Mine survey teams have to map ore passes, stopes and old tunnels that nobody may enter. They need a caged inspection drone with lidar. It is flown by live picture from the opening, without satellite positioning, in dark, dusty and damp air. It will brush against rock, so the cage has to keep the rotors clear, and it has to bring its own light.

The teams already use one spinning lidar, and the drone must carry it with a view all round. It is 86 mm across and 58 mm high, weighs about 430 g and takes 15 W at 9 to 32 V. It is fixed from below by four M3 threads on a 60 mm circle and two 2 mm dowels 58 mm apart. Its window lies 23 to 52 mm above its base.

Crews carry the drone in by hand and repair it on site. The maker is a small drone workshop. It cannot pay for moulds at this volume, and two people assemble everything with hand tools.

| Target | Value |
|---|---|
| Volume | 60 a year |
| Size with everything fitted, for the carrying case | at most 650 x 550 x 370 mm |
| Take-off mass | at most 4.0 kg |
| Hover with lidar, camera and lights on | 15 min |
| Air temperature | -20 to 50 °C |
| Bump against a wall, pipe or corner, blades untouched | 1.5 m/s |
| Touch-down without damage | 1.5 m/s |
| Camera view | level to straight down |
| Battery change | without tools |
| Change of a broken outer cage member on site | 15 min, hand tools |
| Cost of the made parts, without bought units | at most 1,200 euro |

## Design

**What the rock and the clock ask**

At 3.5 kg and 1.5 m/s the aircraft carries 0.5 × 3.5 × 1.5² = 3.9 J into a wall, and the cage must absorb it before it reaches a blade. On touch-down I estimate that the cage sags about 20 mm. The peak is then v²/x = 2.25/0.02 = 112 m/s², about 11.5 g. Flight time sets the rotors and the pack.

**Rotors as large as the case allows**

Four rotors stand at the corners, on a 198 mm radius at 37° to the fore-and-aft line. Two 254 mm propellers side by side with a 25 mm gap take 533 mm of the 550 mm width, which leaves 8 mm a side for clearance and cage. Propellers of 178 mm fit easily, but hover power goes up as diameter goes down: about 970 W, and under 13 minutes. I take 213 mm. Neighbouring tips pass 25 mm apart, and the nearest rib is 14 mm from a tip.

In hover each rotor needs about 0.15 N m at 9,600 rpm. The direct-drive motor is rated at 0.25 N m, with 0.45 N m peak. Twice the weight needs 0.30 N m at 13,600 rpm, within its 15,000 rpm, and each rotor then lifts 17 N, which the lower of its two ball bearings carries.

**A cage from flat sheet**

A moulded carbon cage would be lighter, but its moulds would fall on 60 aircraft a year. Bent tube needs formers and bonded joints that a crew cannot undo. So the cage is flat plates routed from 2.5 mm carbon-fibre epoxy sheet: a top frame, a bottom lattice, a waist ring and ten upright ribs 9 mm wide. Printed PA12 brackets join them. This choice serves the cost aim most.

In a wall bump I estimate 350 MPa in a rib. The sheet is specified at 500 MPa; aluminium 6061 would yield at about 275 MPa.

Ribs and ring must cross. A half-lap would leave 4.5 mm of the rib's 9 mm, a quarter of its bending strength. The rib therefore stays whole and the ring gives way, with a slot 9 mm deep. A pad inside carries the ring round the slot, and a shelf on the rib supports the ring in a landing. The price is a neck 7 mm wide in the ring.

**Arms that also hold the cage**

Each arm is 6 mm carbon, 12 mm wide, clamped between two centre plates and bolted to the ring at its tip. Landing is its worst case: the 2.85 kg that the cage carries put 2.85 × 112 / 4 = 80 N on each tip, 145 mm outside the mount bolt. Less 11 N of motor and propeller at 122 mm, that is about 10 N m. On the net section, 8.8 × 6²/6 = 53 mm³, that is 190 MPa. A 4 mm arm would see 430 MPa, too close to the sheet's 500 MPa.

**Two bodies with rubber between**

The map suffers if the lidar shakes against its inertial unit. The housing, lidar, battery, computer and mapping unit therefore form one core on four rubber mounts. The flight controller does not ride there: the rubber would sit between its gyros and the motors, inside the control loop. It stands on the lower plate, over the motor controller.

The core must not hit that stack. Four steel posts stop the floor after 1.0 mm, while 1.8 mm is free over the sockets. Four round posts in oversize holes stop it after 3 mm sideways.

**Where the heavy and the seeing things go**

The lidar stands on the roof, the only place from which it sees over the body. Its top is 18 mm under the top frame. A battery under the plates would stand in front of the downward rangefinder, so the pack lies in the housing and slides out on the right.

The camera is a bought three-axis gimbal on silicone dampers, under the nose. Its moving roll and pitch parts weigh 47 g; 2 mm out of balance they ask 0.0009 N m of motors rated at 0.004 N m. It stays at least 30 mm above the floor, more than the estimated sag. Three lamp bars sit on the top frame and the front ribs.

**Power, heat and the compass**

Twelve 21700 cells, six in series and two in parallel, give 21.6 V × 12 Ah = 259 Wh. Hover takes 0.15 N m × 1,005 rad/s × 4 = 603 W at the shafts, or about 760 W electrical at 79%, plus 60 W for the electronics: 820 W. Using 80% of the pack gives 15.2 minutes. A third parallel row adds about 465 g and brings the aircraft to 3.97 kg, with almost nothing left for a repair.

In hover the cells lose 38² × 0.027 Ω = 39 W, and the computer, radio and power board add about 27 W. An exhaust fan draws about 4.5 l/s through the housing, so its air warms by 66/5.4 = 12 K.

A single lead at 38 A makes 380 µT at 20 mm, against the earth's 50 µT. The compass therefore hangs under the ring's rear right strut, on non-magnetic screws.

**Making sixty a year**

- All carbon plates are routed, with inside corners a cutter can reach.
- Housing, battery bay, door, brackets and lamp holders are printed in nylon powder, which needs no mould and allows nut traps and leaning seats.
- The lidar's backing plate is laser-cut aluminium.
- Lamp bodies and lenses are sawn from profile.
- Motors, propellers, lidar, gimbal, computer, radio, controllers, pack and plugs are bought.

**Leads, assembly and repair**

Motor leads run under the arms in tape. The lamp feed follows the front left arm, the ring and a rib. Each 12 V lead has its own kind of plug.

The lower plate takes its boards first, then arms, upper plate, mounts, ring and motors. The core goes on next, then the housing with the lidar, then the gimbal. The ribs slide in from outside, and lamps, propellers and pack come last. The housing's five leads hang in loops, so it lifts off before any is unplugged.

All slots for a rib open outward. Three cross screws free a broken one.

**Check against the brief**

- Volume: met in method; no part needs a mould.
- Size: met, 573 x 498 x 329 mm over the lamps, and about 578 x 506 mm in plan with a tip hoop 4 mm wide.
- Mass: met, 3.5 kg with harness.
- Hover time: to be tested at 20 °C, missed at 50 °C. The sum gives 15.2 minutes. With a 30 g tip hoop the motors take 760 × (3.53/3.50)^1.5 = 770 W, which leaves 15.0 and nothing over. So the housing stands on aluminium standoffs, which a wall bump loads to about 70 MPa: brass ones would weigh 6.8 g more, and the doorway rib, the last millimetre of the ring's pads and the boards' coating add about 6.5 g. The uncertainty in hover power spans 14 to 17. Air at 50 °C is thinner and asks √(323/293) = 1.05 times the motor power, which leaves 14.3 minutes, so mass must come off or the pack must hold more.
- Temperature: to be tested. At 50 °C cells, radio and lamp caps are at their limits by estimate. Overheated cells can burn, so the flight controller, which reads their temperature, warns and then lands; a stronger fan would gain little, as most of the heat stays in the cells. The test must show that 15 minutes pass before the warning. At -20 °C cells give less charge, and the denser air spares only about a minute of hover: how warm a pack must start has to be worked out.
- Bump: missed for a spur of rock between two ribs, which only a tip hoop can keep out. A pipe or corner at a middle rib is to be tested: a 6 mm neck in the ring would bear about 1.3 m/s by estimate, and the 7 mm neck bears (7/6)² = 1.36 times as much, where 1.5/1.3 = 1.15 is needed. A flat wall at 1.5 m/s is to be tested; the estimated give is 9 to 12 mm against 14 mm of clearance.
- Touch-down: to be tested.
- Camera view: met; pitch runs ±90°.
- Lidar: fixing and supply met, with a 60 mm circle, dowels 58 mm apart and 18.4 to 25.2 V against 9 to 32 V. View all round missed by narrow blind strips; I ask the buyer whether turning the aircraft may fill them.
- Live picture: its reach from the opening is to be measured underground.
- Battery change: met, one thumb screw and one plug, as each spare pack is delivered with its own door; moving a door to another pack takes four screws and a key.
- Cage member: a rib is to be timed; three screws once the tip hoop is off, and on a front rib also the lamp and its leads. Top frame and lattice are to be timed too: each comes away with its brackets after ten cross screws, on the top frame also the two screws of its lamp, and moving the brackets to a new one takes twenty more. Missed for the waist ring, which comes off only after all ten ribs and the eight arm-tip bolts. I ask the buyer: may the ring be changed at the workshop, as bolted sections would add weight and joints?
- Cost: not costed. Flat sheet, printed brackets and sawn profile serve it. Quotes must show before release whether the made parts stay within 1,200 euro.

Some weak spots stay open. The lamps stand 9 mm above the cage and 3 mm ahead of it, so they can touch rock first, and must be set back or guarded. Ribs, antennas and side lamps leave narrow blind strips for the lidar. A spur of rock that fits between two ribs can reach a blade. A hoop round the tips at blade height must keep it out, fixed outside the ribs, as a bump may use 12 of the 14 mm inside them; what it bears between two ribs has to be worked out, and 30 g uses up the spare hover time. The vented housing is not sealed against dust, so before assembly the workshop brushes acrylic lacquer on every board in it, leaving the sockets' contacts and the heat sink's seat bare. It coats the motor controller too and, all but its lenses, the rangefinder, which stand in the open below the housing. The motor controller's solder pads stay bare until their leads are on, and the joints are brushed before the core goes on. Fans and bare contacts are still to be tested in damp dust. A 20 g knock on the door's side would bring a plain housing wall over the doorway to about its yield, and a wall bump with 9 mm of give makes 2.25/0.009 = 250 m/s², or 25 g. So a rib 9 mm high runs across inside that wall, 8 mm deep with it. Pack and door, 0.96 kg, then pull on the thumb screw with 240 N. Over the 68 mm doorway that is 240 × 44 × 24/68 = 3,730 N mm, and on the 107 mm³ left beside the screw's insert 35 MPa, against a yield of about 45 MPa at 20 °C. Nylon is weaker at the 50 + 12 = 62 °C that the housing can reach, so the rib's hot strength has to be worked out. The centre of mass lies 11 mm ahead of the rotors' middle, so the front pair works about 7% harder.

Not yet in the model that follows:

- Needed before release: tip hoop, lamps set back or guarded, less mass or a pack that holds more for the hover at 50 °C, and the buyer's answers.

design.py (build123d, millimetres) builds the pieces and their assembly, and ends with product, the parts list, where each made piece names the folder of its shop programs. Its other words: bodies: what moves as one, the first standing still; joins: how the copies of a body hold; joints: a tree, each at 0 in the pose drawn; flexible: thin and springy; cables: drawn only; order: each copy with the way it comes from, and how far; show: about six seconds of the product at work; yearly: how many are made in a year; spec: the ratings, loads, sizes and flows of such a product; drives: what moves each axis; tools: tool points with their payload; balances: it walks, flies, swims or balances. Part 1 of 3:

FILE: design.py
"""Caged lidar inspection quadcopter. The nose points to -x, and the cage stands on z = 0."""

import math

from build123d import *


# Every routed plate is ordered in CARBON_SHEET, and in nothing weaker: a wall met at 1.5 m/s gives a rib about 350 MPa.
CARBON_SHEET = "carbon-fibre epoxy sheet, 3K twill faces, 0/45/90 lay-up, 500 MPa, 50 GPa"
LAMINATE = "phenolic laminate"
ON_TOP = (Align.CENTER, Align.CENTER, Align.MIN)
BELOW = (Align.CENTER, Align.CENTER, Align.MAX)
QUADRANTS = [(-1, -1), (-1, 1), (1, 1), (1, -1)]  # front left, front right, rear right, rear left
SIDES = (-1, 1)

# Stock, holes and fasteners
THIN, THICK = 2, 2.5  # laminate sheets: the lighter plates of the body, and the cage
SLOT_PLAY, PRINT_PLAY = 0.2, 0.3  # in routed and in printed slots
INSIDE_R = 1.5  # least inside corner of a routed plate
CLEAR_25, CLEAR_3 = 2.7, 3.2  # clearance holes for M2.5 and M3
LOOSE_25, LOOSE_3 = 2.9, 3.6  # the same, where they are printed or meet a printed pattern
INSERT_L, INSERT_DEPTH = 4, 5.5
LEAD_IN = 0.6  # at the mouth of every slot of the cage
STACK = 30.5  # the square of holes on flight and motor controllers

# Cage
CAGE_H = 320
FRAME_X, FRAME_Y, FRAME_W = 191, 138, 9  # strip centres of top frame and bottom lattice
FRAME_CLIP_X, FRAME_CLIP_Y = 174, 90
DIAMOND_X, DIAMOND_Y, DIAMOND_W = 187, 134, 8
RING_X, RING_Y, RING_WAIST, RING_W = 279, 243, 222, 10
LOBE_R, WAIST_R = 122, 100
RING_TOP = 123.5
STRUT_W, TIE_W, BRACE_W = 9, 6, 5.5
TIE_Y, SIDE_BRACE_FOOT, SIDE_BRACE_X, END_STRUT_Y, END_BRACE_Y = 182, 6, 73, 66, 60
CORNER_RIB_X, END_RIB_Y = 154, 70
RIB_W, RIB_OUT = 9, 1.5  # a rib's upright stands RIB_OUT outside the ring's middle
RIB_KNEE_Z, RIB_HEEL_Z = 203, 60
RIB_SHOULDER = {"corner": 162, "middle": 168, "end": 227}  # where the flat top ends
RIB_FOOT = {"corner": 163, "middle": 174, "end": 234}
RIB_BEND_R, RIB_KNEE_R = 20, 16
RIB_IN = RIB_OUT - RIB_W / 2  # a rib's inner edge, from the ring's middle
SLOT_RELIEF, RING_PAD, RING_PAD_L, RING_PAD_TIP = 1, 11, 44, 2  # a rib passes the ring whole: the ring's slot ends past it, and a pad under the saddle carries the ring round the slot
SHELF_W, SHELF_T, SHELF_H, SHELF_RELIEF = 5.5, 2.5, 12, 1.1  # under the ring, which it carries in a landing
NODE_H, NODE_L, NODE_BACK, NODE_PITCH = 9, 21, 8, 10
FORK_W, FORK_ROOT, FORK_PIN, FORK_BLEND = 6.4, 9, 14.5, 2.5
NUT_POCKET_AF, NUT_POCKET_DEPTH, NUT_TRAP_D, NUT_TRAP_H = 5.3, 0.7, 8, 1.5
SADDLE_L, SADDLE_W, SADDLE_H, SADDLE_TOE, SADDLE_RIDGE = 30, 12, 15, 2, 3
SADDLE_PITCH, SADDLE_PIN_OUT, SADDLE_PIN_Z, SADDLE_WALL = 23, 0.5, 9.5, 1.3
COMPASS_AT, COMPASS_HOLES, COMPASS_LUG_W = 64, 20, 8  # along the rear right strut from the arm's tip, on two lugs that leave the strut undrilled
COMPASS_FLANGE, COMPASS_CASE = (12, 28, 2), (12, 10, 6)
TOP_Z, BOTTOM_Z = CAGE_H - NODE_H / 2, NODE_H / 2
RING_Z = RING_TOP - THICK
LOBE_X, LOBE_Y = RING_X - LOBE_R, RING_Y - LOBE_R

# Arms and centre plates; radii run along an arm from the aircraft's centre
ARM_ANGLE, ARM_W, ARM_T = 37, 12, 6
ARM_ROOT, MOUNT_R, MOTOR_R, HUB_R, ARM_TIP = 40, 76, 198, 230, 237
ROOT_BOLTS, TIP_BOLTS = (50, 63), (221.5, 231)
SNUBBER_D, SNUBBER_L, SNUBBER_PLAY = 6, 12, 3  # posts on the inner root bolts stop the sprung floor in a knock
PAD_W, MOTOR_PCD, MOTOR_RELIEF = 30, 19, 8
LUG_W = 16
CENTRE_X, CENTRE_Y = 58, 36
CABLE_SLOT_X, CABLE_SLOT = 45, (9, 30, 3)  # width, length and corner
FLOOR_WINDOWS, FLOOR_WINDOW = (-60, 46), (11, 44, 3)  # air for the computer in front, cables at the rear
GUARD_T, GUARD_LIP = 0.8, 1  # of the rubber that lines them
ARM_TOP = RING_TOP + ARM_T
MOUNT_D, MOUNT_H, MOUNT_STUD = 12, 8, 6
MOUNT_Z = ARM_TOP + THIN
FLOOR_Z = MOUNT_Z + MOUNT_H
FLOOR_TOP = FLOOR_Z + THIN
STANDOFF_L, STANDOFF_AF = 20, 5
STOP_L, STOP_AF = 7, 5.5  # posts on the outer root bolts stop the sprung floor short of the flight controller in a hard landing

# Motors and propellers
BELL_D, MOTOR_H, MOTOR_BASE_H, SHAFT_D, SHAFT_TOP = 33.5, 22.5, 4.5, 5, 37.5
STATOR_D, STATOR_H, STATOR_Z, TEETH, MAGNETS = 28, 12, 6.5, 12, 14
BEARING_D, BEARING_W, BEARING_Z, TUBE_D = 11, 5, (1.5, 14), 13  # 685 bearings
PROP_HUB_D, PROP_HUB_H = 14, 7
# Blade sections: radius, chord, angle, thickness, height of the chord's middle
BLADE = [(5, 9, 22, 3.2, 3), (13, 13.5, 29, 2.6, 3.6), (24, 21, 32, 2.2, 3.8), (38, 24.5, 28, 2, 3.8), (55, 23.5, 22, 1.8, 3.8),
         (75, 19, 16.5, 1.5, 3.8), (92, 13, 13.5, 1.2, 3.8), (103, 8.5, 12, 1, 3.8), (106.5, 5, 11.5, 0.8, 3.8)]
PROP_ANGLES = (95, 71, 81, 26)

# Housing
BODY_X, BODY_Y, BODY_END_Y, BODY_SIDE_X, WALL = 69, 51, 23, 39, 2
BODY_Z, ROOF_Z, SHOULDER = FLOOR_TOP + 0.5, 238, 3
EAR_Z, EAR_T, EAR_X, EAR_R = FLOOR_TOP + STANDOFF_L, 3, 67, 7.5
VENT_W, VENT_L, VENT_Z = 2.6, 17, 222.5
SIDE_VENTS, SIDE_VENT_PITCH, FRONT_VENTS, FRONT_VENT_PITCH = 7, 10, 5, 7.8
DRAIN_D, DRAIN_X, DRAIN_Z = 2, 30, 146.5
ANTENNA_Y, ANTENNA_Z, ANTENNA_OUT, ANTENNA_LEAN, ANTENNA_L, ANTENNA_D = 13, 187, 6, 43, 168, 11
ANTENNA_BOSS_D, ANTENNA_BOSS_T, ANTENNA_HEEL, SMA_D, SMA_L, SMA_WASHER_T = 12, 4.5, 10, 6.35, 8, 0.6
CRADLE_WALL, CRADLE_H, CRADLE_TOP, CRADLE_PLAY = 2.3, 8, 4, 0.2  # holds an antenna at its lean
EXHAUST_Z, EXHAUST_T, GRILLE_D, GRILLE_SLOTS, GRILLE_PITCH, GRILLE_BAR = 213.5, 15, 38, 5, 7.4, 1.6  # fan in the rear wall

PACK_X, PACK_Y, PACK_H = 66, 93, 73  # twelve 21700 cells, upright, and their monitor under a cap at the door's end
CELL_PITCH, CELL_ROWS, PACK_SLEEVE, DUCT_CORNER = 21.7, (3, 4), 0.45, 0.4
PACK_SHIFT = BODY_Y - PACK_Y / 2
CELLS_Y = BODY_Y - PACK_Y + PACK_SLEEVE + CELL_ROWS[1] * CELL_PITCH / 2
PACK_HOLES, PACK_HOLES_Z, PACK_BOOT = (CELL_PITCH, 34), 169, (27, 9, 6)  # blind in the pack's cap, and in line with the gaps between the cells
AIR_SLOT, SIDE_AIR_SLOT, SIDE_AIR_X = (13, 82, 4), (7, 36, 3), 29  # in the floor, under the ducts between the cells
DECK_VENT, DECK_SIDE_VENT, DECK_SIDE_X = (20, 20, 4), (8, 26, 3), 24.5
BAY_IN, BAY_WALL, BAY_END, BAY_MOUTH, DECK_Z = 33.6, 1.8, -46, 47, 218
BAY_NOTCH_W, BAY_NOTCH_H, BAY_NOTCH_R = 12, 5, 2
POST_X, POST_Y, POST_D = 37.5, 41.5, 7.6
BOARD_X, BOARD_T, BOSS_D = 39, 1.6, 7.5
BOARD_W, BOARD_H, BOARD_Z, BOARD_HOLES = 70, 58, 185, (62, 50)
DOOR_OPEN_W, DOOR_OPEN_Z, DOOR_W, DOOR_TOP, DOOR_SCREW_Z = 68, 217, 76, 231, 225
LINTEL_Z, LINTEL_D, LINTEL_H = 227, 8, 9  # the rib over the doorway: its middle, its depth with the wall, and its height
HANDLE_Z, HANDLE_GAP, HANDLE_T, HANDLE_H = 177, 16, 4, 8
DOOR_LIFT, DOOR_RIB_X, DOOR_RIB_Z, DOOR_RIB_W, DOOR_RIB_H, DOOR_BOSS_D, DOOR_BOSS_H = 0.5, 30, 215, 5, 7, 10, 9
THUMB_L, THUMB_THREAD, THUMB_WAIST, WAVE_T = 16, 5, 2.2, 0.5
PAD_SIZE, PAD_Z = (40, 24, 6), 195  # the foam as cut; the pack squeezes it to 4
RAIL_W, RAIL_PLAY = 4, 0.8
MAIN_X, MAIN_Y, MAIN_PINS, MAIN_HOLES, LEAD_Z = 10, 82, 17, 40, 202
MAIN_BODY, MAIN_H, MAIN_GRIP = (32, 15), 35, 0.04
DECK_TOP = DECK_Z + THIN
GROMMET_D, GROMMET_BORE, GROMMET_H, SPACER_H = 6.5, 3.05, 3, 4
STACK_BOARD, STACK_SOCKET = 38, (5, 20, 4)  # flight controller and mapping IMU, and a row of sockets at their edges
FLIGHT_Z = RING_TOP + GROMMET_H + BOARD_T + SPACER_H  # over the motor controller: its gyros turn with the arms, not with the sprung core
ESC_PAD_X, ESC_PAD_Y, CAPACITOR_PITCH = 12, 24.5, 5
MAIN_LEAD_D, MAIN_CORE_D, MAIN_LEAD_HOLE = 5.5, 3, 8  # 10 AWG
RADIO_Y, RADIO_HOLES = 31, 44
SENSOR_HOLES, SENSOR_DROP, SENSOR_EAR_T = 32, 8, 3
FAN, FAN_T, FAN_PITCH, MODULE_H, FIN_H = 40, 7, 32, 4.4, 8
SINK_Z = BOARD_T + MODULE_H + FIN_H
SINK_W, SINK_H, SINK_T, SINK_HOLES, FINS, FIN_PITCH, FIN_T = 64, 42, 2, (57.2, 35), 29, 2.2, 0.6
BAFFLE_W, BAFFLE_T, BAFFLE_GAP, BAFFLE_RIB, FAN_LEAD, VIDEO_Y = 66, 1.2, 0.9, 4, (8, 211), 19.3
# Sockets on the power board, by their place along its upper and lower edge
TOP_SOCKETS = {"computer": -21, "fan": -10.5, "controller": 1, "radio": 12.5, "lidar": 22}
LOW_SOCKETS = {"lamps": -20, "gimbal": -2, "inlet": 17}
SOCKET_OUT = BOARD_H / 2 + 1
SOCKET_PITCH, SOCKET_L, SOCKET_H, SOCKET_REACH = 2.5, 11.5, 6, 9.2  # JST XH; the reach is from pins to mouth
SMALL_PITCH, SMALL_L, SMALL_H, SMALL_REACH = 2, 7.8, 4.8, 6.25  # JST PH: two ways for the battery's voltage, which no 12 V plug fits, and three for the fan
LATCH_PITCH, LATCH_L, LATCH_H, LATCH_REACH = 2.5, 12.6, 7, 9.2  # JST XA, for the lamps alone: their return is switched
FINE_PITCH, FINE_L, FINE_H, FINE_REACH = 1.5, 7.8, 5.8, 7.35  # JST ZE, for the gimbal alone: it has a fuse of its own
INLET_PITCH, INLET_L, INLET_H, INLET_REACH = 3.96, 15.4, 8.5, 13.4  # JST VH

# Lidar
LIDAR_X, LIDAR_BASE_D, LIDAR_D = -9, 86, 75
LIDAR_BASE_H, LIDAR_CAP_Z, LIDAR_H = 23, 52.5, 58
FLUTES, FLUTE_R, DIMPLES, DIMPLE_R = 24, 6, 8, 29.5
BREATHER_ANGLE, BREATHER_Z, WINDOW_LIP = 217.5, 20, 2
LIDAR_PCD, LIDAR_PINS, PIN_D, PIN_L = 60, 58, 2, 6
BACKING, BACKING_T, BACKING_R, BACKING_BORE = 84, 3, 20, 44
PIN_SEAT, PEG_AT, PEG_D = 4.2, 31, 3
PLUG_D, PLUG_Z, PLUG_TAIL_X = 13, 11, 49
PLUG_TAIL_L, PLUG_TAIL_RISE, ROOF_HOLE_Y, ROOF_HOLE, ROOF_BORE = 10, 20, 27, 10, 5.5  # behind the lidar; the hole passes the leads' small plugs

# Gimbal: its three axes are placed from the point where roll and pitch cross
GIMBAL_X, GIMBAL_Z, YAW_X = -94, 57, 6
YAW_Z, ROLL_X, PITCH_Y, GIMBAL_GAP = 32, 22, 14, 0.5  # yaw and roll axes
GIMBAL_BASE, GIMBAL_BASE_Z, GIMBAL_HOLES = 40, 38, (22, 26)
GIMBAL_CAN_D, GIMBAL_HALF_W = 23, 24
GIMBAL_BOARD, GIMBAL_BOARD_Z, LOOM_D, LOOM_BORE = (16, 32), 44, 1, 1.6
DAMPER_X, DAMPER_Y, DAMPER_H, DAMPER_NECK = (-96, -73), 24.5, 9, 4
GIMBAL_NOSE, GIMBAL_TAIL, GIMBAL_PLATE_Y = -104, -65, 31
GIMBAL_NOTCH, GIMBAL_SPARE_HOLES, GIMBAL_SPARE_D = (1.5, 12, 17), (28, 25), 2  # the notch's depth, and its half widths at floor and mouth
KEEPER_HOLE, KEEPER_GAP = 4.5, 2  # two long screws hang free in the carrier, and catch it if a damper tears
GIMBAL_BOLTS = [(-52, -9), (-52, 9), (-40, 0)]
GIMBAL_PLATE_Z = RING_Z - THIN
CARRIER_Z = GIMBAL_PLATE_Z - DAMPER_H - THIN

# Lamps, each along its own x and shining along its own z
LAMP_L, LAMP_W, LAMP_FLOOR, LAMP_WALL, LAMP_RIM, LAMP_CROWN = 98, 15, 1.4, 1.2, 5.5, 4.3
CAP_WALL, CAP_L, CAP_END, CAP_PLAY, CAP_TAB = 1.1, 16, 2, 0.2, 7.5
LAMP_GROOVES, LAMP_GROOVE_PITCH, LAMP_GROOVE = 3, 1.3, (0.35, 0.6)  # along each side of the channel
LINK_D, SLEEVE_D, SLEEVE_L = 4, 4.8, 6
LAMP_HOLES, LAMP_WIRE_Z, LENS_L = 109, 7, LAMP_L - 1
LED_BOARD_L, LED_BOARD_W, LED_PAIRS, LED_PITCH = 96, 12, 6, 14.5
LAMP_Z, LAMP_AHEAD, LAMP_ASIDE, LAMP_TOE = 259.5, 1.5, 14, 25  # on the rib, ahead of it, outboard, turned out
HOLDER_L, HOLDER_BLOCK_L, HOLDER_EDGE, HOLDER_SCREWS = 116, 98, 9, 54
CAP_SEAT, LAMP_SOCKET = CAP_WALL + CAP_PLAY, LED_BOARD_L / 2 - 0.8

# Harness
TAPE_T, PHASE_D, FEED_D, LEAD_GAP, LEAD_BEND = 0.3, 2.3, 3, 0.1, 3.3
BULLET_D, BULLET_SPAN = 4.6, (123, 146)
PHASES, FEED = (3 * BULLET_D, BULLET_D), (FEED_D, FEED_D)  # as they lie under the tape
ARM_WRAP, SPOKE_WRAP, RING_WRAP, RIB_WRAP = (119, 150), (256, 283), (101, 121), (157, 180)
LOBE_WRAP_ANGLES = (17, 29)
STRUT_WRAP = (17, 35)


def cos(degrees):
    return math.cos(math.radians(degrees))


def sin(degrees):
    return math.sin(math.radians(degrees))


def on_arm(radius, sx=1, sy=1, aside=0):
    """A point in plan on an arm; aside is toward the fore-and-aft centre line."""
    return (sx * (radius * cos(ARM_ANGLE) + aside * sin(ARM_ANGLE)), sy * (radius * sin(ARM_ANGLE) - aside * cos(ARM_ANGLE)))


def on_arms(*radii):
    return [on_arm(r, sx, sy) for sx, sy in QUADRANTS for r in radii]


def grid(x, y):
    """The four corners of a rectangle of holes."""
    return [(sx * x / 2, sy * y / 2) for sx, sy in QUADRANTS]


def strip(a, b, width):
    """A round-ended strip from a to b, in the open sketch."""
    with Locations(((a[0] + b[0]) / 2, (a[1] + b[1]) / 2)):
        SlotCenterToCenter(math.dist(a, b), width, rotation=math.degrees(math.atan2(b[1] - a[1], b[0] - a[0])))


def corners(wires):
    """The vertices at which wires turn sharply."""
    found = []
    for wire in wires:
        for vertex in wire.vertices():
            ways = [e.tangent_at(t) for e in wire.edges() for t in (0, 1) if (e @ t - Vector(vertex)).length < 1e-4]
            if len(ways) == 2 and abs(ways[0].dot(ways[1])) < 0.999:
                found.append(vertex)
    return found


def drill(points, diameter):
    """Through holes along z, in the open part."""
    with Locations(*points):
        Cylinder(diameter / 2, 2 * CAGE_H, mode=Mode.SUBTRACT)


def mouth_wedge(at, width, way=1):
    """The lead-in of a slot along x that opens at x = at, toward way; in the open sketch."""
    half = [(at - 2 * way * LEAD_IN, width / 2), (at + 2 * way * LEAD_IN, width / 2 + 2 * LEAD_IN)]
    Polygon(*half, *[(x, -y) for x, y in reversed(half)], align=None)


def nut_trap(x, z):
    """A collar on a fork's +y cheek that holds the cross nut against turning, in the open part."""
    with BuildSketch(Plane.XZ.offset(-FORK_W / 2)) as collar:
        with Locations((x, z)):
            Circle(NUT_TRAP_D / 2)
            RegularPolygon(NUT_POCKET_AF / 2, 6, major_radius=False, mode=Mode.SUBTRACT)
    extrude(collar.sketch, -NUT_TRAP_H)


# The ten rib stations: kind, heading outward, place along the side, and how far out frame and ring lie
STATIONS = [*[("corner", 90 * sy, -sx * sy * CORNER_RIB_X, FRAME_Y, RING_Y) for sx, sy in QUADRANTS],
            *[("middle", 90 * sy, 0, FRAME_Y, RING_WAIST) for sy in SIDES],
            *[("end", 90 - 90 * sx, sx * sy * END_RIB_Y, FRAME_X, RING_X) for sx, sy in QUADRANTS]]
FRAME_SEATS = [Rot(0, 0, heading) * Pos(frame, along) for _, heading, along, frame, _ in STATIONS]
RING_SEATS = [Rot(0, 0, heading) * Pos(ring, along) for _, heading, along, _, ring in STATIONS]
RIB_SLOPE = math.degrees(math.atan2(RING_X + RIB_OUT - RIB_SHOULDER["end"], TOP_Z - RIB_KNEE_Z))
LAMP_OUT = RIB_SHOULDER["end"] + (TOP_Z - LAMP_Z) * math.tan(math.radians(RIB_SLOPE))
STRUT_HEADING = math.degrees(math.atan2(RING_Y - on_arm(HUB_R)[1], CORNER_RIB_X - on_arm(HUB_R)[0]))
STRUT = Pos(*on_arm(HUB_R), RING_Z) * Rot(0, 0, STRUT_HEADING)  # under the ring, from the rear right arm's tip to its corner rib
COMPASS = STRUT * Pos(COMPASS_AT)


def pairs(seats, pitch):
    """Two places, pitch apart, along the strip at each seat."""
    return [seat * Pos(0, s * pitch / 2) for seat in seats for s in SIDES]


# ---------------------------------------------------------------- cage

def frame_band():
    """The strip that top frame and bottom lattice share."""
    quarter = [(FRAME_X, FRAME_CLIP_Y), (FRAME_CLIP_X, FRAME_Y)]
    half = quarter + [(-x, y) for x, y in reversed(quarter)]
    with BuildSketch() as middle:
        Polygon(*half, *[(-x, -y) for x, y in half], align=None)
        fillet(middle.vertices(), FRAME_W)
    with BuildSketch() as band:
        offset(middle.sketch, FRAME_W / 2)
        offset(middle.sketch, -FRAME_W / 2, mode=Mode.SUBTRACT)
    return band.sketch


def make_top_frame():
    with BuildPart() as frame:
        extrude(frame_band(), THICK)
        drill(pairs(FRAME_SEATS, NODE_PITCH), CLEAR_25)
        drill([(-FRAME_X, s * LAMP_HOLES / 2) for s in SIDES], CLEAR_25)
    return frame.part


def make_bottom_lattice():
    band = frame_band()
    with BuildPart() as lattice:
        with BuildSketch() as plan:
            add(band)
            for sx, sy in QUADRANTS:
                strip((sx * DIAMOND_X, 0), (0, sy * DIAMOND_Y), DIAMOND_W)
            fillet(corners(plan.face().inner_wires()), 3)
        extrude(amount=THICK)
        drill(pairs(FRAME_SEATS, NODE_PITCH), CLEAR_25)
    return lattice.part


def lobed(grow):
    """The waist ring's middle line, moved outward by grow."""
    lean = math.degrees(math.acos((RING_WAIST + WAIST_R - LOBE_Y) / (LOBE_R + WAIST_R)))
    start = (LOBE_X - (LOBE_R + WAIST_R) * sin(lean), RING_WAIST + grow)
    turn = (LOBE_X - (LOBE_R + grow) * sin(lean), LOBE_Y + (LOBE_R + grow) * cos(lean))
    with BuildSketch() as plan:
        with BuildLine():
            Line((0, RING_WAIST + grow), start)
            RadiusArc(start, turn, -(WAIST_R - grow))
            RadiusArc(turn, (RING_X + grow, LOBE_Y), LOBE_R + grow)
            Line((RING_X + grow, LOBE_Y), (RING_X + grow, 0))
            mirror(about=Plane.XZ)
            mirror(about=Plane.YZ)
        make_face()
    return plan.sketch


def make_waist_ring():
    outer, inner = lobed(RING_W / 2), lobed(-RING_W / 2)
    hub_x, hub_y = on_arm(HUB_R)
    tie_x = hub_x + (CORNER_RIB_X - hub_x) * (TIE_Y - hub_y) / (RING_Y - hub_y)
    slot = THICK + SLOT_PLAY
    with BuildPart() as ring:
        with BuildSketch() as plan:
            add(outer)
            add(inner, mode=Mode.SUBTRACT)
            for sx, sy in QUADRANTS:
                hub = on_arm(HUB_R, sx, sy)
                strip(hub, (sx * CORNER_RIB_X, sy * RING_Y), STRUT_W)
                strip(hub, (sx * RING_X, sy * END_STRUT_Y), STRUT_W)
                strip(hub, on_arm(MOTOR_R + LOBE_R, sx, sy), TIE_W)
                strip(hub, on_arm(TIP_BOLTS[0] - 4, sx, sy), RING_W)
                strip((sx * SIDE_BRACE_FOOT, sy * TIE_Y), (sx * SIDE_BRACE_X, sy * RING_WAIST), BRACE_W)
                strip((sx * hub_x, 0), (sx * RING_X, sy * END_BRACE_Y), BRACE_W)
            for s in SIDES:
                strip((-tie_x, s * TIE_Y), (tie_x, s * TIE_Y), TIE_W)
                strip((s * hub_x, -hub_y), (s * hub_x, hub_y), TIE_W)
            with Locations(*RING_SEATS):
                Polygon((0, RING_PAD_L / 2), (-RING_PAD, RING_PAD_TIP / 2), (-RING_PAD, -RING_PAD_TIP / 2), (0, -RING_PAD_L / 2), align=None)
            with Locations(Pos(0, 0, -RING_Z) * COMPASS):
                RectangleRounded(COMPASS_LUG_W, COMPASS_FLANGE[1], 3)
            add(outer, mode=Mode.INTERSECT)
        extrude(amount=THICK)
        sharp = [Vector(v) for v in corners(plan.face().inner_wires())]
        at_spokes = [v for v in sharp if v.length > MOTOR_R + LOBE_R - RING_W]
        for spots, radius in (([v for v in sharp if v not in at_spokes], 2), (at_spokes, 6)):
            fillet([e for e in ring.edges().filter_by(Axis.Z) if any((e @ 0.5 - v).length < THICK for v in spots)], radius)
        with BuildSketch():
            with Locations(*RING_SEATS):
                mouth_wedge(RING_W / 2, slot)
                with Locations((RIB_IN - SLOT_RELIEF + RING_W, 0)):
                    SlotOverall(2 * RING_W, slot)
        extrude(amount=THICK, mode=Mode.SUBTRACT)
        drill(pairs(RING_SEATS, SADDLE_PITCH) + pairs([COMPASS], COMPASS_HOLES), CLEAR_25)
        drill(on_arms(*TIP_BOLTS), CLEAR_3)
    return ring.part


def rib(kind, frame, ring, more_holes=()):
    """A rib in the flat: x outward from the aircraft's middle plane, y the height over the floor."""
    tip, upright, inner, shelf = frame + FORK_ROOT + PRINT_PLAY, ring + RIB_OUT, ring + RIB_IN, RING_Z - SLOT_PLAY
    with BuildPart() as plate:
        with BuildSketch() as side:
            with BuildLine():
                Polyline((frame, BOTTOM_Z), (RIB_FOOT[kind], BOTTOM_Z), (upright, RIB_HEEL_Z), (upright, RIB_KNEE_Z), (RIB_SHOULDER[kind], TOP_Z), (frame, TOP_Z),
                         (0, TOP_Z), (0, BOTTOM_Z), close=True)
            make_face()
            bends = side.vertices().filter_by_position(Axis.X, tip, upright)
            fillet([v for v in bends if v.X < upright], RIB_BEND_R)
            fillet([v for v in side.vertices() if abs(v.X - upright) < 1e-6], RIB_KNEE_R)
            middle = side.sketch
            offset(middle, RIB_W / 2)
            offset(middle, -RIB_W / 2, mode=Mode.SUBTRACT)
            split(bisect_by=Plane.YZ.offset(tip))
            fillet(side.vertices().group_by(Axis.X)[0], 1)
            Polygon((inner, shelf), (inner - SHELF_W, shelf), (inner - SHELF_W, shelf - SHELF_T), (inner, shelf - SHELF_H), align=None)
            fillet([v for v in side.vertices() if abs(v.X - inner + SHELF_W) < 1e-6 and shelf - SHELF_H < v.Y < RING_Z], LEAD_IN)
            fillet([v for v in side.vertices() if math.dist((v.X, v.Y), (inner, shelf - SHELF_H)) < 1e-6], RIB_KNEE_R)
            with Locations((inner - SHELF_RELIEF, shelf)):
                Circle(SHELF_RELIEF, mode=Mode.SUBTRACT)
        extrude(amount=THICK)
        drill([(frame + FORK_PIN, BOTTOM_Z), (frame + FORK_PIN, TOP_Z), (ring + SADDLE_PIN_OUT, RING_TOP + SADDLE_PIN_Z), *more_holes], LOOSE_25)
    return plate.part


def make_corner_rib():
    return rib("corner", FRAME_Y, RING_Y)


def make_middle_rib():
    return rib("middle", FRAME_Y, RING_WAIST)


def make_rear_rib():
    return rib("end", FRAME_X, RING_X)


def make_front_rib():
    half = HOLDER_SCREWS / 2
    return rib("end", FRAME_X, RING_X, [(LAMP_OUT + s * half * sin(RIB_SLOPE), LAMP_Z - s * half * cos(RIB_SLOPE)) for s in SIDES])


def make_node_bracket():
    """A double clevis: the frame's strip lies in its level slot, a rib's end in its upright fork. x points outward."""
    with BuildPart() as node:
        with BuildSketch() as plan:
            with Locations((-FRAME_W / 2, 0)):
                RectangleRounded(FRAME_W / 2 + NODE_BACK, NODE_L, 3, align=(Align.MIN, Align.CENTER))
            Rectangle(FORK_PIN, FORK_W, align=(Align.MIN, Align.CENTER))
            fillet([v for v in corners(plan.wires()) if v.X < FORK_ROOT], FORK_BLEND)
        extrude(amount=NODE_H / 2, both=True)
        with Locations(Plane.XZ * Pos(FORK_PIN)):
            Cylinder(NODE_H / 2, FORK_W)
        chamfer([e for z in (0, -1) for e in node.edges().group_by(Axis.Z)[z] if e.center().X < FORK_PIN - 0.1]
                + [e for e in node.edges().filter_by(GeomType.CIRCLE) if e.center().X > FORK_PIN], 0.4)
        with Locations(Plane.XZ * Pos(FORK_PIN)):
            Cylinder(LOOSE_25 / 2, FORK_W, mode=Mode.SUBTRACT)
        with Locations((FRAME_W / 2 + PRINT_PLAY, 0)):
            Box(NODE_L, 2 * NODE_L, THICK + PRINT_PLAY, align=(Align.MAX, Align.CENTER, Align.CENTER), mode=Mode.SUBTRACT)
        with Locations((FORK_ROOT, 0)):
            Box(NODE_L, THICK + PRINT_PLAY, 2 * NODE_H, align=(Align.MIN, Align.CENTER, Align.CENTER), mode=Mode.SUBTRACT)
        with BuildSketch(Plane.XZ):
            mouth_wedge(-FRAME_W / 2, THICK + PRINT_PLAY, -1)
        extrude(amount=NODE_L, both=True, mode=Mode.SUBTRACT)
        with BuildSketch():
            mouth_wedge(FORK_PIN + NODE_H / 2, THICK + PRINT_PLAY)
        extrude(amount=NODE_H, both=True, mode=Mode.SUBTRACT)
        nut_trap(FORK_PIN, 0)
        with Locations(*[(0, s * NODE_PITCH / 2, NODE_H / 2) for s in SIDES]):
            CounterSinkHole(LOOSE_25 / 2, 2.8, counter_sink_angle=90)
        with BuildSketch(Plane.XY.offset(-NODE_H / 2)):
            with GridLocations(0, NODE_PITCH, 1, 2):
                RegularPolygon(NUT_POCKET_AF / 2, 6, major_radius=False)
        extrude(amount=NUT_POCKET_DEPTH, mode=Mode.SUBTRACT)
    return node.part


def make_waist_bracket():
    """A saddle on the ring that straddles a rib, with a pocket for the screws in each slope and a ridge down its inner face. x points outward."""
    with BuildPart() as saddle:
        with BuildSketch(Plane.YZ):
            half = [(SADDLE_L / 2, 0), (SADDLE_L / 2, SADDLE_TOE), (FORK_W / 2, SADDLE_H)]
            Polygon(*half, *[(-y, z) for y, z in reversed(half)], align=None)
        extrude(amount=SADDLE_W, both=True)
        with BuildSketch():
            side = [(SADDLE_W / 2, SADDLE_L / 2), (-SADDLE_W / 2, SADDLE_L / 2)]
            Polygon(*side, (-SADDLE_W / 2 - SADDLE_RIDGE, 0), *[(x, -y) for x, y in reversed(side)], align=None)
        extrude(amount=SADDLE_H, mode=Mode.INTERSECT)
        chamfer(saddle.edges().group_by(Axis.Z)[0].group_by(Axis.X)[0], LEAD_IN)
        with Locations(*[(0, s * (FORK_W + SADDLE_L) / 2, SADDLE_TOE) for s in SIDES]):
            Box(SADDLE_W - 2 * SADDLE_WALL, SADDLE_L, SADDLE_H, align=ON_TOP, mode=Mode.SUBTRACT)
        with Locations((RIB_IN - PRINT_PLAY, 0)):
            Box(SADDLE_W, THICK + PRINT_PLAY, 3 * SADDLE_H, align=(Align.MIN, Align.CENTER, Align.CENTER), mode=Mode.SUBTRACT)
        with BuildSketch():
            mouth_wedge(SADDLE_W / 2, THICK + PRINT_PLAY)
        extrude(amount=SADDLE_H, mode=Mode.SUBTRACT)
        nut_trap(SADDLE_PIN_OUT, SADDLE_PIN_Z)
        with Locations(Plane.XZ * Pos(SADDLE_PIN_OUT, SADDLE_PIN_Z)):
            Cylinder(LOOSE_25 / 2, SADDLE_L, mode=Mode.SUBTRACT)
        drill([(0, s * SADDLE_PITCH / 2) for s in SIDES], LOOSE_25)
    return saddle.part


# ---------------------------------------------------------------- airframe

MOTOR_HOLES = [(MOTOR_PCD / 2 * cos(a), MOTOR_PCD / 2 * sin(a)) for a in range(45, 360, 90)]
MAIN_SCREWS = [(MAIN_X + s * MAIN_HOLES / 2, MAIN_Y) for s in SIDES]
ESC_PADS = [(s * ESC_PAD_X, ESC_PAD_Y) for s in SIDES]
POSTS = grid(2 * POST_X, 2 * POST_Y)
DAMPERS = [(x, s * DAMPER_Y) for x in DAMPER_X for s in SIDES]
KEEPERS = [(sum(DAMPER_X) / 2, s * DAMPER_Y) for s in SIDES]
SNUBBERS = on_arms(ROOT_BOLTS[0])
SENSOR_SCREWS = [(s * SENSOR_HOLES / 2, 0) for s in SIDES]
GIMBAL_SCREWS = [(GIMBAL_X + YAW_X + x, y) for x, y in grid(*GIMBAL_HOLES)]


def make_arm():
    """x is the radius from the aircraft's centre."""
    half = [(ARM_ROOT, ARM_W / 2), (MOTOR_R - 24, ARM_W / 2), (MOTOR_R - 14, PAD_W / 2), (MOTOR_R + 10, PAD_W / 2), (HUB_R, ARM_W / 2), (ARM_TIP, ARM_W / 2)]
    with BuildPart() as arm:
        with BuildSketch() as plan:
            Polygon(*[(x, -y) for x, y in half], *reversed(half), align=None)
            fillet(plan.vertices(), 4)
        extrude(amount=ARM_T)
        drill([(r, 0) for r in (*ROOT_BOLTS, MOUNT_R, *TIP_BOLTS)], CLEAR_3)
        drill([(MOTOR_R + x, y) for x, y in MOTOR_HOLES], CLEAR_3)
        drill([(MOTOR_R, 0)], MOTOR_RELIEF)
    return arm.part


def lugs():
    """Four lugs over the arm roots, in the open sketch."""
    for end in on_arms(MOUNT_R):
        strip((0, 0), end, LUG_W)


def cable_slot():
    with Locations((CABLE_SLOT_X, 0)):
        RectangleRounded(*CABLE_SLOT, mode=Mode.SUBTRACT)


def make_lower_plate():
    with BuildPart() as plate:
        with BuildSketch() as plan:
            Rectangle(2 * CENTRE_X, 2 * CENTRE_Y)
            lugs()
            with Locations((MAIN_X, 0)):
                Rectangle(MAIN_HOLES + 10, MAIN_Y + 11, align=(Align.CENTER, Align.MIN))
            fillet(corners([plan.face().outer_wire()]), 2.5)
            cable_slot()
            with Locations((MAIN_X, MAIN_Y)):
                RectangleRounded(MAIN_BODY[0] + 0.4, MAIN_BODY[1] + 0.4, INSIDE_R, mode=Mode.SUBTRACT)
            with Locations((0, ESC_PAD_Y)):
                SlotCenterToCenter(CAPACITOR_PITCH, 4, mode=Mode.SUBTRACT)
        extrude(amount=THICK)
        drill(ESC_PADS, MAIN_LEAD_HOLE)
        drill(on_arms(*ROOT_BOLTS, MOUNT_R) + grid(STACK, STACK) + GIMBAL_BOLTS, CLEAR_3)
        drill(MAIN_SCREWS, CLEAR_25)
    return plate.part


def make_upper_plate():
    with BuildPart() as plate:
        with BuildSketch() as plan:
            Rectangle(2 * CENTRE_X, 2 * CENTRE_Y)
            lugs()
            fillet(corners([plan.face().outer_wire()]), 2.5)
            RectangleRounded(54, 59, 4, mode=Mode.SUBTRACT)
            cable_slot()
        extrude(amount=THIN)
        drill(on_arms(*ROOT_BOLTS, MOUNT_R), CLEAR_3)
    return plate.part


def octagon(inset=0):
    """The corners of the housing's plan, moved in by inset."""
    slant = math.atan2(BODY_Y - BODY_END_Y, BODY_X - BODY_SIDE_X)
    quarter = [(BODY_X - inset, BODY_END_Y - inset * math.tan(math.pi / 4 - slant / 2)), (BODY_SIDE_X - inset * math.tan(slant / 2), BODY_Y - inset)]
    half = quarter + [(-x, y) for x, y in reversed(quarter)]
    return half + [(-x, -y) for x, y in half]


def make_floor_plate():
    with BuildPart() as plate:
        with BuildSketch() as plan:
            Polygon(*octagon(), align=None)
            lugs()
            fillet(corners([plan.face().outer_wire()]), 2)
            with Locations(*[(x, 0) for x in FLOOR_WINDOWS]):
                RectangleRounded(*FLOOR_WINDOW, mode=Mode.SUBTRACT)
            with Locations((0, CELLS_Y)), GridLocations(CELL_PITCH, 0, 2, 1):
                RectangleRounded(*AIR_SLOT, mode=Mode.SUBTRACT)
            with GridLocations(2 * SIDE_AIR_X, 0, 2, 1):
                RectangleRounded(*SIDE_AIR_SLOT, mode=Mode.SUBTRACT)
        extrude(amount=THIN)
        drill(SNUBBERS, SNUBBER_D + 2 * SNUBBER_PLAY)
        drill(on_arms(MOUNT_R), CLEAR_3)
        drill(POSTS, LOOSE_3)
    return plate.part


def gimbal_outline():
    """The clipped rectangle that gimbal plate and carrier share, in the open sketch."""
    half = [(GIMBAL_TAIL, GIMBAL_PLATE_Y - 5), (GIMBAL_TAIL - 5, GIMBAL_PLATE_Y), (GIMBAL_NOSE + 5, GIMBAL_PLATE_Y), (GIMBAL_NOSE, GIMBAL_PLATE_Y - 5)]
    Polygon(*half, *[(x, -y) for x, y in reversed(half)], align=None)


def make_gimbal_plate():
    with BuildPart() as plate:
        with BuildSketch() as plan:
            gimbal_outline()
            with Locations((GIMBAL_TAIL, 0)):
                Rectangle(31, 34, align=(Align.MIN, Align.CENTER))
            depth, floor, opening = GIMBAL_NOTCH
            Polygon((GIMBAL_NOSE, opening), (GIMBAL_NOSE, -opening), (GIMBAL_NOSE + depth, -floor), (GIMBAL_NOSE + depth, floor), align=None, mode=Mode.SUBTRACT)
            fillet(plan.vertices(), 3)
        extrude(amount=THIN)
        drill(GIMBAL_BOLTS, CLEAR_3)
        drill(DAMPERS, DAMPER_NECK)
        drill(KEEPERS, CLEAR_25)
        drill([(KEEPERS[0][0] + x, y) for x, y in grid(*GIMBAL_SPARE_HOLES)], GIMBAL_SPARE_D)  # for another camera, unused here
    return plate.part


def make_gimbal_carrier():
    with BuildPart() as plate:
        with BuildSketch() as plan:
            gimbal_outline()
            fillet(plan.vertices(), 3)
        extrude(amount=THIN)
        drill(DAMPERS, DAMPER_NECK)
        drill(KEEPERS, KEEPER_HOLE)
        drill(GIMBAL_SCREWS, CLEAR_25)
    return plate.part


def make_deck():
    with BuildPart() as plate:
        with BuildSketch() as plan:
            Rectangle(2 * (BAY_IN + BAY_WALL), 2 * POST_Y)
            for s in SIDES:
                strip((-POST_X, s * POST_Y), (POST_X, s * POST_Y), 9)
            fillet(corners([plan.face().outer_wire()]), INSIDE_R)
            with Locations((0, -RADIO_Y)):
                RectangleRounded(RADIO_HOLES, 14, 4, mode=Mode.SUBTRACT)
            RectangleRounded(*DECK_VENT, mode=Mode.SUBTRACT)
            with GridLocations(2 * DECK_SIDE_X, 0, 2, 1):
                RectangleRounded(*DECK_SIDE_VENT, mode=Mode.SUBTRACT)
        extrude(amount=THIN)
        drill(POSTS, LOOSE_3)
        drill(grid(STACK, STACK), CLEAR_3)
        drill([(s * RADIO_HOLES / 2, RADIO_Y) for s in SIDES], CLEAR_25)
    return plate.part


def make_sensor_bracket():
    """A spacer with a hood that guards the rangefinder. Its four ears lie under the stack screws; z = 0 is against the lower plate."""
    with BuildPart() as bracket:
        with BuildSketch():
            RectangleRounded(SENSOR_HOLES + 12, 22, 3)
        extrude(amount=-SENSOR_DROP - 8)
        with BuildSketch():
            for s in SIDES:
                strip((s * STACK / 2, -STACK / 2), (s * STACK / 2, STACK / 2), BOSS_D)
        extrude(amount=-SENSOR_EAR_T)
        with Locations((0, 0, -SENSOR_DROP)):
            Box(SENSOR_HOLES + 8.6, 18.6, 10, align=BELOW, mode=Mode.SUBTRACT)
        Box(SENSOR_HOLES - 9, 18.6, 2 * SENSOR_DROP, align=BELOW, mode=Mode.SUBTRACT)
        with Locations((0, 10, -SENSOR_DROP / 2)):
            Box(8, 4, 5, mode=Mode.SUBTRACT)
        with Locations(*[(x, y, -SENSOR_DROP) for x, y in SENSOR_SCREWS]):
            Cylinder(1.75, INSERT_DEPTH, align=ON_TOP, mode=Mode.SUBTRACT)
        drill(grid(STACK, STACK), LOOSE_3)
    return bracket.part


# ---------------------------------------------------------------- housing

ANTENNAS = [Pos(BODY_X, s * ANTENNA_Y, ANTENNA_Z) * Rot(-s * ANTENNA_LEAN, 0, 0) for s in SIDES]
LIDAR_HOLES = [(LIDAR_PCD / 2 * cos(a), LIDAR_PCD / 2 * sin(a)) for a in range(45, 360, 90)]
LIDAR_DOWELS = [(0, s * LIDAR_PINS / 2) for s in SIDES]
LIDAR_PEGS = [(s * PEG_AT, s * PEG_AT) for s in SIDES]
DOOR_BOSS = Pos(MAIN_X, BODY_Y, DOOR_SCREW_Z) * Rot(-90, 0, 0)
PACK_SCREWS = [(x, PACK_HOLES_Z + z) for x, z in grid(*PACK_HOLES)]
REAR_WALL = Location(Plane((BODY_X, 0, EXHAUST_Z), x_dir=(0, 1, 0), z_dir=(1, 0, 0)))
EXHAUST_SCREWS, EXHAUST_PEGS = ([REAR_WALL * Pos(s * FAN_PITCH / 2, up * FAN_PITCH / 2) for s in SIDES] for up in (1, -1))

def make_housing():
    with BuildPart() as housing:
        with BuildSketch(Plane.XY.offset(BODY_Z)):
            Polygon(*octagon(), align=None)
        extrude(amount=ROOF_Z - BODY_Z)
        chamfer(housing.edges().group_by(Axis.Z)[-1], SHOULDER)
        with BuildSketch(Plane.XY.offset(EAR_Z)):
            RectangleRounded(2 * EAR_X, 2 * BODY_Y, EAR_R)
        extrude(amount=EAR_T)
        with BuildPart(mode=Mode.SUBTRACT) as room:
            with BuildSketch(Plane.XY.offset(BODY_Z)):
                Polygon(*octagon(WALL), align=None)
            extrude(amount=ROOF_Z - WALL - BODY_Z)
            chamfer(room.edges().group_by(Axis.Z)[-1], WALL)
            with Locations((0, BODY_Y, LINTEL_Z)):  # left standing: a rib that takes the thumb screw's pull in a knock
                Box(2 * BODY_X, 2 * LINTEL_D, LINTEL_H, mode=Mode.SUBTRACT)
        drill(on_arms(MOUNT_R), LOOSE_3)
        with BuildSketch(Plane.XZ):
            with Locations((0, VENT_Z)), GridLocations(SIDE_VENT_PITCH, 0, SIDE_VENTS, 1):
                SlotOverall(VENT_L, VENT_W, rotation=90)
            with Locations(*[(s * DRAIN_X, DRAIN_Z) for s in SIDES]):
                Circle(DRAIN_D / 2)
        extrude(amount=BODY_Y, mode=Mode.SUBTRACT)
        with BuildSketch(Plane.YZ):
            with Locations((0, VENT_Z)), GridLocations(FRONT_VENT_PITCH, 0, FRONT_VENTS, 1):
                SlotOverall(VENT_L, VENT_W, rotation=90)
        extrude(amount=-BODY_X, mode=Mode.SUBTRACT)
        with BuildSketch(Plane.XZ):  # battery doorway
            Rectangle(DOOR_OPEN_W, 2 * DOOR_OPEN_Z)
        extrude(amount=-BODY_Y, mode=Mode.SUBTRACT)
        with Locations(DOOR_BOSS):
            Cylinder(4.2, INSERT_DEPTH, align=BELOW)
            Cylinder(2, INSERT_DEPTH, align=BELOW, mode=Mode.SUBTRACT)
        with BuildSketch(Plane(REAR_WALL)):  # the exhaust fan's grille, screw holes and pegs
            with GridLocations(GRILLE_PITCH, 0, GRILLE_SLOTS, 1):
                Rectangle(GRILLE_PITCH - GRILLE_BAR, GRILLE_D)
            Circle(GRILLE_D / 2, mode=Mode.INTERSECT)
        extrude(amount=-WALL, mode=Mode.SUBTRACT)
        with Locations(*EXHAUST_SCREWS):
            Cylinder(2, WALL, align=BELOW, mode=Mode.SUBTRACT)
        with Locations(*EXHAUST_PEGS):
            Cylinder((CLEAR_25 - PRINT_PLAY) / 2, WALL + 3, align=BELOW)
        seats, half = [seat * Rot(0, 90, 0) for seat in ANTENNAS], ANTENNA_D / 2 + CRADLE_PLAY  # for each antenna a boss inside and a cradle outside
        with Locations(*seats):
            Cylinder(ANTENNA_BOSS_D / 2, ANTENNA_BOSS_T, align=BELOW)
        with Locations(*[seat * Pos(0, 0, CRADLE_TOP) for seat in ANTENNAS]):
            Box(CRADLE_H, 2 * (half + CRADLE_WALL), CRADLE_TOP + ANTENNA_HEEL + CRADLE_WALL, align=(Align.MIN, Align.CENTER, Align.MAX))
        for seat in ANTENNAS:
            with BuildSketch(Plane(seat * Pos(0, 0, -ANTENNA_HEEL - PRINT_PLAY))):
                Rectangle(CRADLE_H, 2 * half, align=(Align.MIN, Align.CENTER))
                mouth_wedge(CRADLE_H, 2 * half)
            extrude(amount=ANTENNA_HEEL + 2 * CRADLE_TOP, mode=Mode.SUBTRACT)
        with Locations(*seats):
            Cylinder((SMA_D + PRINT_PLAY) / 2, ANTENNA_BOSS_T, align=BELOW, mode=Mode.SUBTRACT)
        with Locations(*[(LIDAR_X + x, y, ROOF_Z - WALL) for x, y in LIDAR_PEGS]):
            Cylinder(PEG_D / 2, BACKING_T - 0.5, align=BELOW)
        with BuildSketch(Plane.XY.offset(ROOF_Z) * Pos(LIDAR_X)):  # under the lidar: its screws, and a hole and a slot for its pins
            with Locations(*LIDAR_HOLES):
                Circle(LOOSE_3 / 2)
            with Locations(LIDAR_DOWELS[0]):
                Circle((PIN_D + PRINT_PLAY) / 2)
            with Locations(LIDAR_DOWELS[1]):
                SlotCenterToCenter(1, PIN_D + PRINT_PLAY, rotation=90)
        extrude(amount=-WALL, mode=Mode.SUBTRACT)
        with Locations((PLUG_TAIL_X, ROOF_HOLE_Y, ROOF_Z)):
            Cylinder(ROOF_HOLE / 2, WALL, align=BELOW, mode=Mode.SUBTRACT)
    return housing.part


def make_lidar_plate():
    """Backs the roof: the lidar's four screws clamp the roof between it and the lidar's base, and it shuts the pins in."""
    with BuildPart() as plate:
        with BuildSketch():
            RectangleRounded(BACKING, BACKING, BACKING_R)
        extrude(amount=BACKING_T)
        drill([(0, 0)], BACKING_BORE)
        drill(LIDAR_HOLES + LIDAR_PEGS, LOOSE_3)
    return plate.part


def make_air_baffle():
    """Lies between the computer's fan and its sink, and parts the fan's intake from the rest of the housing. Drawn as the computer is."""
    low, high = FLOOR_TOP + GUARD_T + BAFFLE_GAP - BOARD_Z, ROOF_Z - WALL - BAFFLE_GAP - BOARD_Z
    with BuildPart() as baffle:
        with BuildSketch() as face:
            with Locations((0, low)):
                Rectangle(BAFFLE_W, high - low, align=(Align.CENTER, Align.MIN))
            chamfer(face.vertices().group_by(Axis.Y)[-1], 2 * WALL)
            with Locations((-VIDEO_Y, low)):
                SlotOverall(16, 4, rotation=90, mode=Mode.SUBTRACT)
        extrude(amount=BAFFLE_T)
        with Locations(*[(s * (FAN / 2 + 3), (low + high) / 2, BAFFLE_T) for s in SIDES]):
            Box(BAFFLE_T, high - low, BAFFLE_RIB, align=ON_TOP)
        drill([(0, 0)], GRILLE_D)
        drill([(-FAN_LEAD[0], FAN_LEAD[1] - BOARD_Z)], 6)
        drill(grid(FAN_PITCH, FAN_PITCH), LOOSE_25)
    return baffle.part


def make_battery_bay():
    """Three walls round the pack. The computer stands on the front one, the power board on the rear one."""
    height, out = DECK_Z - FLOOR_TOP, BAY_IN + BAY_WALL
    with BuildPart() as bay:
        with BuildSketch():
            with Locations((0, BAY_END - BAY_WALL)):
                Rectangle(2 * out, BAY_MOUTH - BAY_END + BAY_WALL, align=(Align.CENTER, Align.MIN))
            with Locations(*POSTS):
                Circle(POST_D / 2)
            with Locations((0, BAY_END)):
                Rectangle(2 * BAY_IN, 2 * PACK_Y, align=(Align.CENTER, Align.MIN), mode=Mode.SUBTRACT)
        extrude(amount=height)
        chamfer([e for e in bay.edges().filter_by(Axis.Z).group_by(Axis.Y)[-1] if abs(e.center().X) < out - 1], 0.8)
        for s in SIDES:  # rails hold the pack down, clear of the screw heads under the deck
            with BuildSketch(Plane.YZ.offset(s * BAY_IN)):
                Polygon((BAY_END, PACK_H + RAIL_PLAY), (BAY_MOUTH - 8, PACK_H + RAIL_PLAY), (BAY_MOUTH - 1, height - 1), (BAY_MOUTH - 1, height), (BAY_END, height), align=None)
            extrude(amount=-s * RAIL_W)
        with BuildSketch(Plane.YZ):
            with Locations((0, height / 2)), GridLocations(26, 0, 2, 1):
                RectangleRounded(18, height - 24, 6)
            with GridLocations(2 * on_arm(ROOT_BOLTS[0])[1], 0, 2, 1):  # notches right through the walls' feet clear the snubber posts
                RectangleRounded(BAY_NOTCH_W, 2 * BAY_NOTCH_H, BAY_NOTCH_R)
        extrude(amount=BOARD_X, both=True, mode=Mode.SUBTRACT)
        with Locations(*[Pos(s * BOARD_X, y, BOARD_Z - FLOOR_TOP + z) * Rot(0, 90 * s, 0) for s in SIDES for y, z in grid(*BOARD_HOLES)]):
            Cylinder(BOSS_D / 2, BOARD_X - BAY_IN, align=BELOW)
            Cylinder(1.75, BOARD_X - BAY_IN, align=BELOW, mode=Mode.SUBTRACT)
        with Locations(*[(x, y, z) for x, y in POSTS for z in (0, height)]):
            Cylinder(2, 2 * INSERT_DEPTH, mode=Mode.SUBTRACT)
    return bay.part


def make_battery_door():
    """Screwed to the pack, which its handle draws out. Drawn flat: x as on the aircraft, y the height, and its outer face at z = 0."""
    low, screw = FLOOR_TOP + DOOR_LIFT, (MAIN_X, DOOR_SCREW_Z)
    with BuildPart() as door:
        with BuildSketch():
            with Locations((0, low)):
                RectangleRounded(DOOR_W, DOOR_TOP - low, 4, align=(Align.CENTER, Align.MIN))
            with Locations((MAIN_X, LEAD_Z)):  # passes the pack's plug
                RectangleRounded(MAIN_BODY[0] + 1, MAIN_BODY[1] + 1, 2, mode=Mode.SUBTRACT)
        extrude(amount=WALL)
        with BuildSketch(Plane.XZ.offset(-HANDLE_Z)):
            RectangleRounded(2 * DOOR_RIB_X + HANDLE_T, 2 * (HANDLE_GAP + HANDLE_T), 2 * HANDLE_T)
            RectangleRounded(2 * DOOR_RIB_X - HANDLE_T, 2 * HANDLE_GAP, HANDLE_T, mode=Mode.SUBTRACT)
            Rectangle(DOOR_W, DOOR_W, align=(Align.CENTER, Align.MIN), mode=Mode.SUBTRACT)
        extrude(amount=HANDLE_H / 2, both=True)
        fillet([e for e in door.edges() if e.center().Z < -1 and abs(abs(e.center().Y - HANDLE_Z) - HANDLE_H / 2) < 1e-6], 1)
        with BuildSketch():  # ribs from the screw across the door and down past the handle
            strip(screw, (MAIN_X, DOOR_RIB_Z), DOOR_RIB_W)
            strip((-DOOR_RIB_X, DOOR_RIB_Z), (DOOR_RIB_X, DOOR_RIB_Z), DOOR_RIB_W)
            for s in SIDES:
                strip((s * DOOR_RIB_X, low + 2 * HANDLE_T), (s * DOOR_RIB_X, DOOR_RIB_Z), DOOR_RIB_W)
        extrude(amount=-DOOR_RIB_H)
        with Locations(screw):
            Cylinder(DOOR_BOSS_D / 2, DOOR_BOSS_H, align=BELOW)
        with Locations((*screw, -DOOR_BOSS_H)):  # an insert keeps the thumb screw captive, with room for its thread behind it
            Cylinder(2, INSERT_DEPTH, align=ON_TOP, mode=Mode.SUBTRACT)
        drill([screw, *PACK_SCREWS], LOOSE_3)
    return door.part


def make_door_pad():
    """On the bay's end wall: it keeps pack and door pressed against the thumb screw."""
    with BuildPart() as pad:
        with BuildSketch():
            RectangleRounded(*PAD_SIZE[:2], 4)
        extrude(amount=PAD_SIZE[2])
    return pad.part


# ---------------------------------------------------------------- lamps

def lamp_section(grow=0):
    """The outline of channel and lens together, moved outward by grow; the channel's back is at y = 0."""
    rise = LAMP_CROWN + grow
    with BuildSketch() as section:
        with BuildLine():
            side = Polyline((-LAMP_W / 2 - grow, LAMP_RIM), (-LAMP_W / 2 - grow, -grow), (LAMP_W / 2 + grow, -grow), (LAMP_W / 2 + grow, LAMP_RIM))
            ThreePointArc(side @ 1, (0, LAMP_RIM + rise), side @ 0)
        make_face()
    return section.sketch


def make_lamp_channel():
    with BuildPart() as channel:
        with BuildSketch(Plane.YZ):
            Rectangle(LAMP_W, LAMP_RIM, align=(Align.CENTER, Align.MIN))
            with Locations((0, LAMP_FLOOR)):
                Rectangle(LAMP_W - 2 * LAMP_WALL, LAMP_RIM, align=(Align.CENTER, Align.MIN), mode=Mode.SUBTRACT)
            with Locations((0, LAMP_RIM / 2)), GridLocations(LAMP_W - LAMP_GROOVE[0], LAMP_GROOVE_PITCH, 2, LAMP_GROOVES):
                Rectangle(*LAMP_GROOVE, mode=Mode.SUBTRACT)
        extrude(amount=LAMP_L / 2, both=True)
    return channel.part


def make_lamp_lens():
    outer, inner = lamp_section(), lamp_section(-LAMP_WALL)
    with BuildPart() as lens:
        with BuildSketch(Plane.YZ):
            add(outer)
            add(inner, mode=Mode.SUBTRACT)
            Rectangle(2 * LAMP_W, 2 * LAMP_RIM, mode=Mode.SUBTRACT)
        extrude(amount=LENS_L / 2, both=True)
    return lens.part


def make_lamp_cap():
    """Closes the +x end of a lamp; z = 0 is the face that it is screwed to."""
    outer, socket = lamp_section(CAP_SEAT), lamp_section(CAP_PLAY)
    end = LAMP_L / 2 + CAP_END
    with BuildPart() as cap:
        with BuildSketch(Plane.YZ.offset(end)):
            with Locations((0, CAP_SEAT)):
                add(outer)
        extrude(amount=-CAP_L)
        with BuildSketch(Plane.YZ.offset(LAMP_L / 2)):
            with Locations((0, CAP_SEAT)):
                add(socket)
        extrude(amount=-CAP_L, mode=Mode.SUBTRACT)
        with BuildSketch():
            with Locations((end - 1, 0)):
                Trapezoid(LAMP_W, CAP_TAB + 1, 70, rotation=-90, align=(Align.CENTER, Align.MIN))
        extrude(amount=THIN)
        with Locations(Pos(end, 0, LAMP_WIRE_Z) * Rot(0, 90, 0)):
            Cylinder(2.2, 3 * CAP_END, mode=Mode.SUBTRACT)
        drill([(LAMP_HOLES / 2, 0)], LOOSE_25)
    return cap.part


def make_led_board():
    with BuildPart() as board:
        Box(LED_BOARD_L, LED_BOARD_W, BOARD_T, align=ON_TOP)
    return board.part


HOLDER_SEAT = Pos(0, LAMP_ASIDE, LAMP_AHEAD) * Rot(-LAMP_TOE, 0, 0)


def make_lamp_holder():
    """A wedge on a front rib's outboard face: x along the rib, y outboard from its middle, z ahead."""
    face = THICK / 2
    nose = (face, LAMP_AHEAD + (LAMP_ASIDE - face) * math.tan(math.radians(LAMP_TOE)))
    edge = (LAMP_ASIDE + HOLDER_EDGE * cos(LAMP_TOE), LAMP_AHEAD - HOLDER_EDGE * sin(LAMP_TOE))
    under = (edge[0] - THICK * sin(LAMP_TOE), edge[1] - THICK * cos(LAMP_TOE))
    foot = face + INSERT_DEPTH + 1.5
    with BuildPart() as holder:
        with BuildSketch(Plane.YZ):
            Polygon((face, nose[1] - THICK / cos(LAMP_TOE)), under, edge, nose, align=None)
        extrude(amount=HOLDER_L / 2, both=True)
        with BuildSketch(Plane.YZ):
            Polygon((face, -RIB_W / 2), (face + THICK, -RIB_W / 2), (face + THICK, nose[1] - THICK), (face, nose[1] - 1), align=None)
        extrude(amount=HOLDER_BLOCK_L / 2, both=True)
        for s in SIDES:
            with BuildSketch(Plane.YZ.offset(s * HOLDER_SCREWS / 2)):
                Polygon((face, -RIB_W / 2), (foot, -RIB_W / 2), under, edge, nose, align=None)
            extrude(amount=BOSS_D / 2 + 0.5, both=True)
        with Locations(*[Pos(s * HOLDER_SCREWS / 2, face) * Rot(90, 0, 0) for s in SIDES]):
            Cylinder(1.75, INSERT_DEPTH, align=BELOW, mode=Mode.SUBTRACT)
        with Locations(*[HOLDER_SEAT * Pos(s * LAMP_HOLES / 2) for s in SIDES]):
            Cylinder(LOOSE_25 / 2, 4 * THICK, mode=Mode.SUBTRACT)
    return holder.part


def make_power_board():
    with BuildPart() as board:
        with BuildSketch():
            RectangleRounded(BOARD_W, BOARD_H, 2)
        extrude(amount=BOARD_T)
        drill(grid(*BOARD_HOLES), CLEAR_25)
        drill([(LOW_SOCKETS["inlet"] + s * INLET_PITCH / 2, INLET_REACH - SOCKET_OUT) for s in SIDES], 1.7)
    return board.part


# ---------------------------------------------------------------- bought: rotors

def tube(outer, inner, z0, z1, mode=Mode.ADD):
    """A ring about z, in the open part."""
    with BuildSketch(Plane.XY.offset(z0)) as ring:
        Circle(outer / 2)
        if inner:
            Circle(inner / 2, mode=Mode.SUBTRACT)
    extrude(ring.sketch, z1 - z0, mode=mode)


def plain_ring(outer, inner, z0, z1):
    with BuildPart() as ring:
        tube(outer, inner, z0, z1)
    return ring.part


def make_motor_base():
    with BuildPart() as base:
        Cylinder(BELL_D / 2 - 1, MOTOR_BASE_H, align=ON_TOP)
        chamfer(base.edges().sort_by(Axis.Z)[0], 1.5)
        Cylinder(TUBE_D / 2, BEARING_Z[1] + BEARING_W, align=ON_TOP)
        drill([(0, 0)], BEARING_D - 1.4)
        tube(BEARING_D, 0, 0, BEARING_Z[0] + BEARING_W, Mode.SUBTRACT)
        tube(BEARING_D, 0, BEARING_Z[1], MOTOR_H, Mode.SUBTRACT)
        drill(MOTOR_HOLES, 3)
        with Locations((-BELL_D / 2, 0)):
            Box(8, 3.5 * PHASE_D, PHASE_D + 0.4, align=ON_TOP, mode=Mode.SUBTRACT)
    return base.part
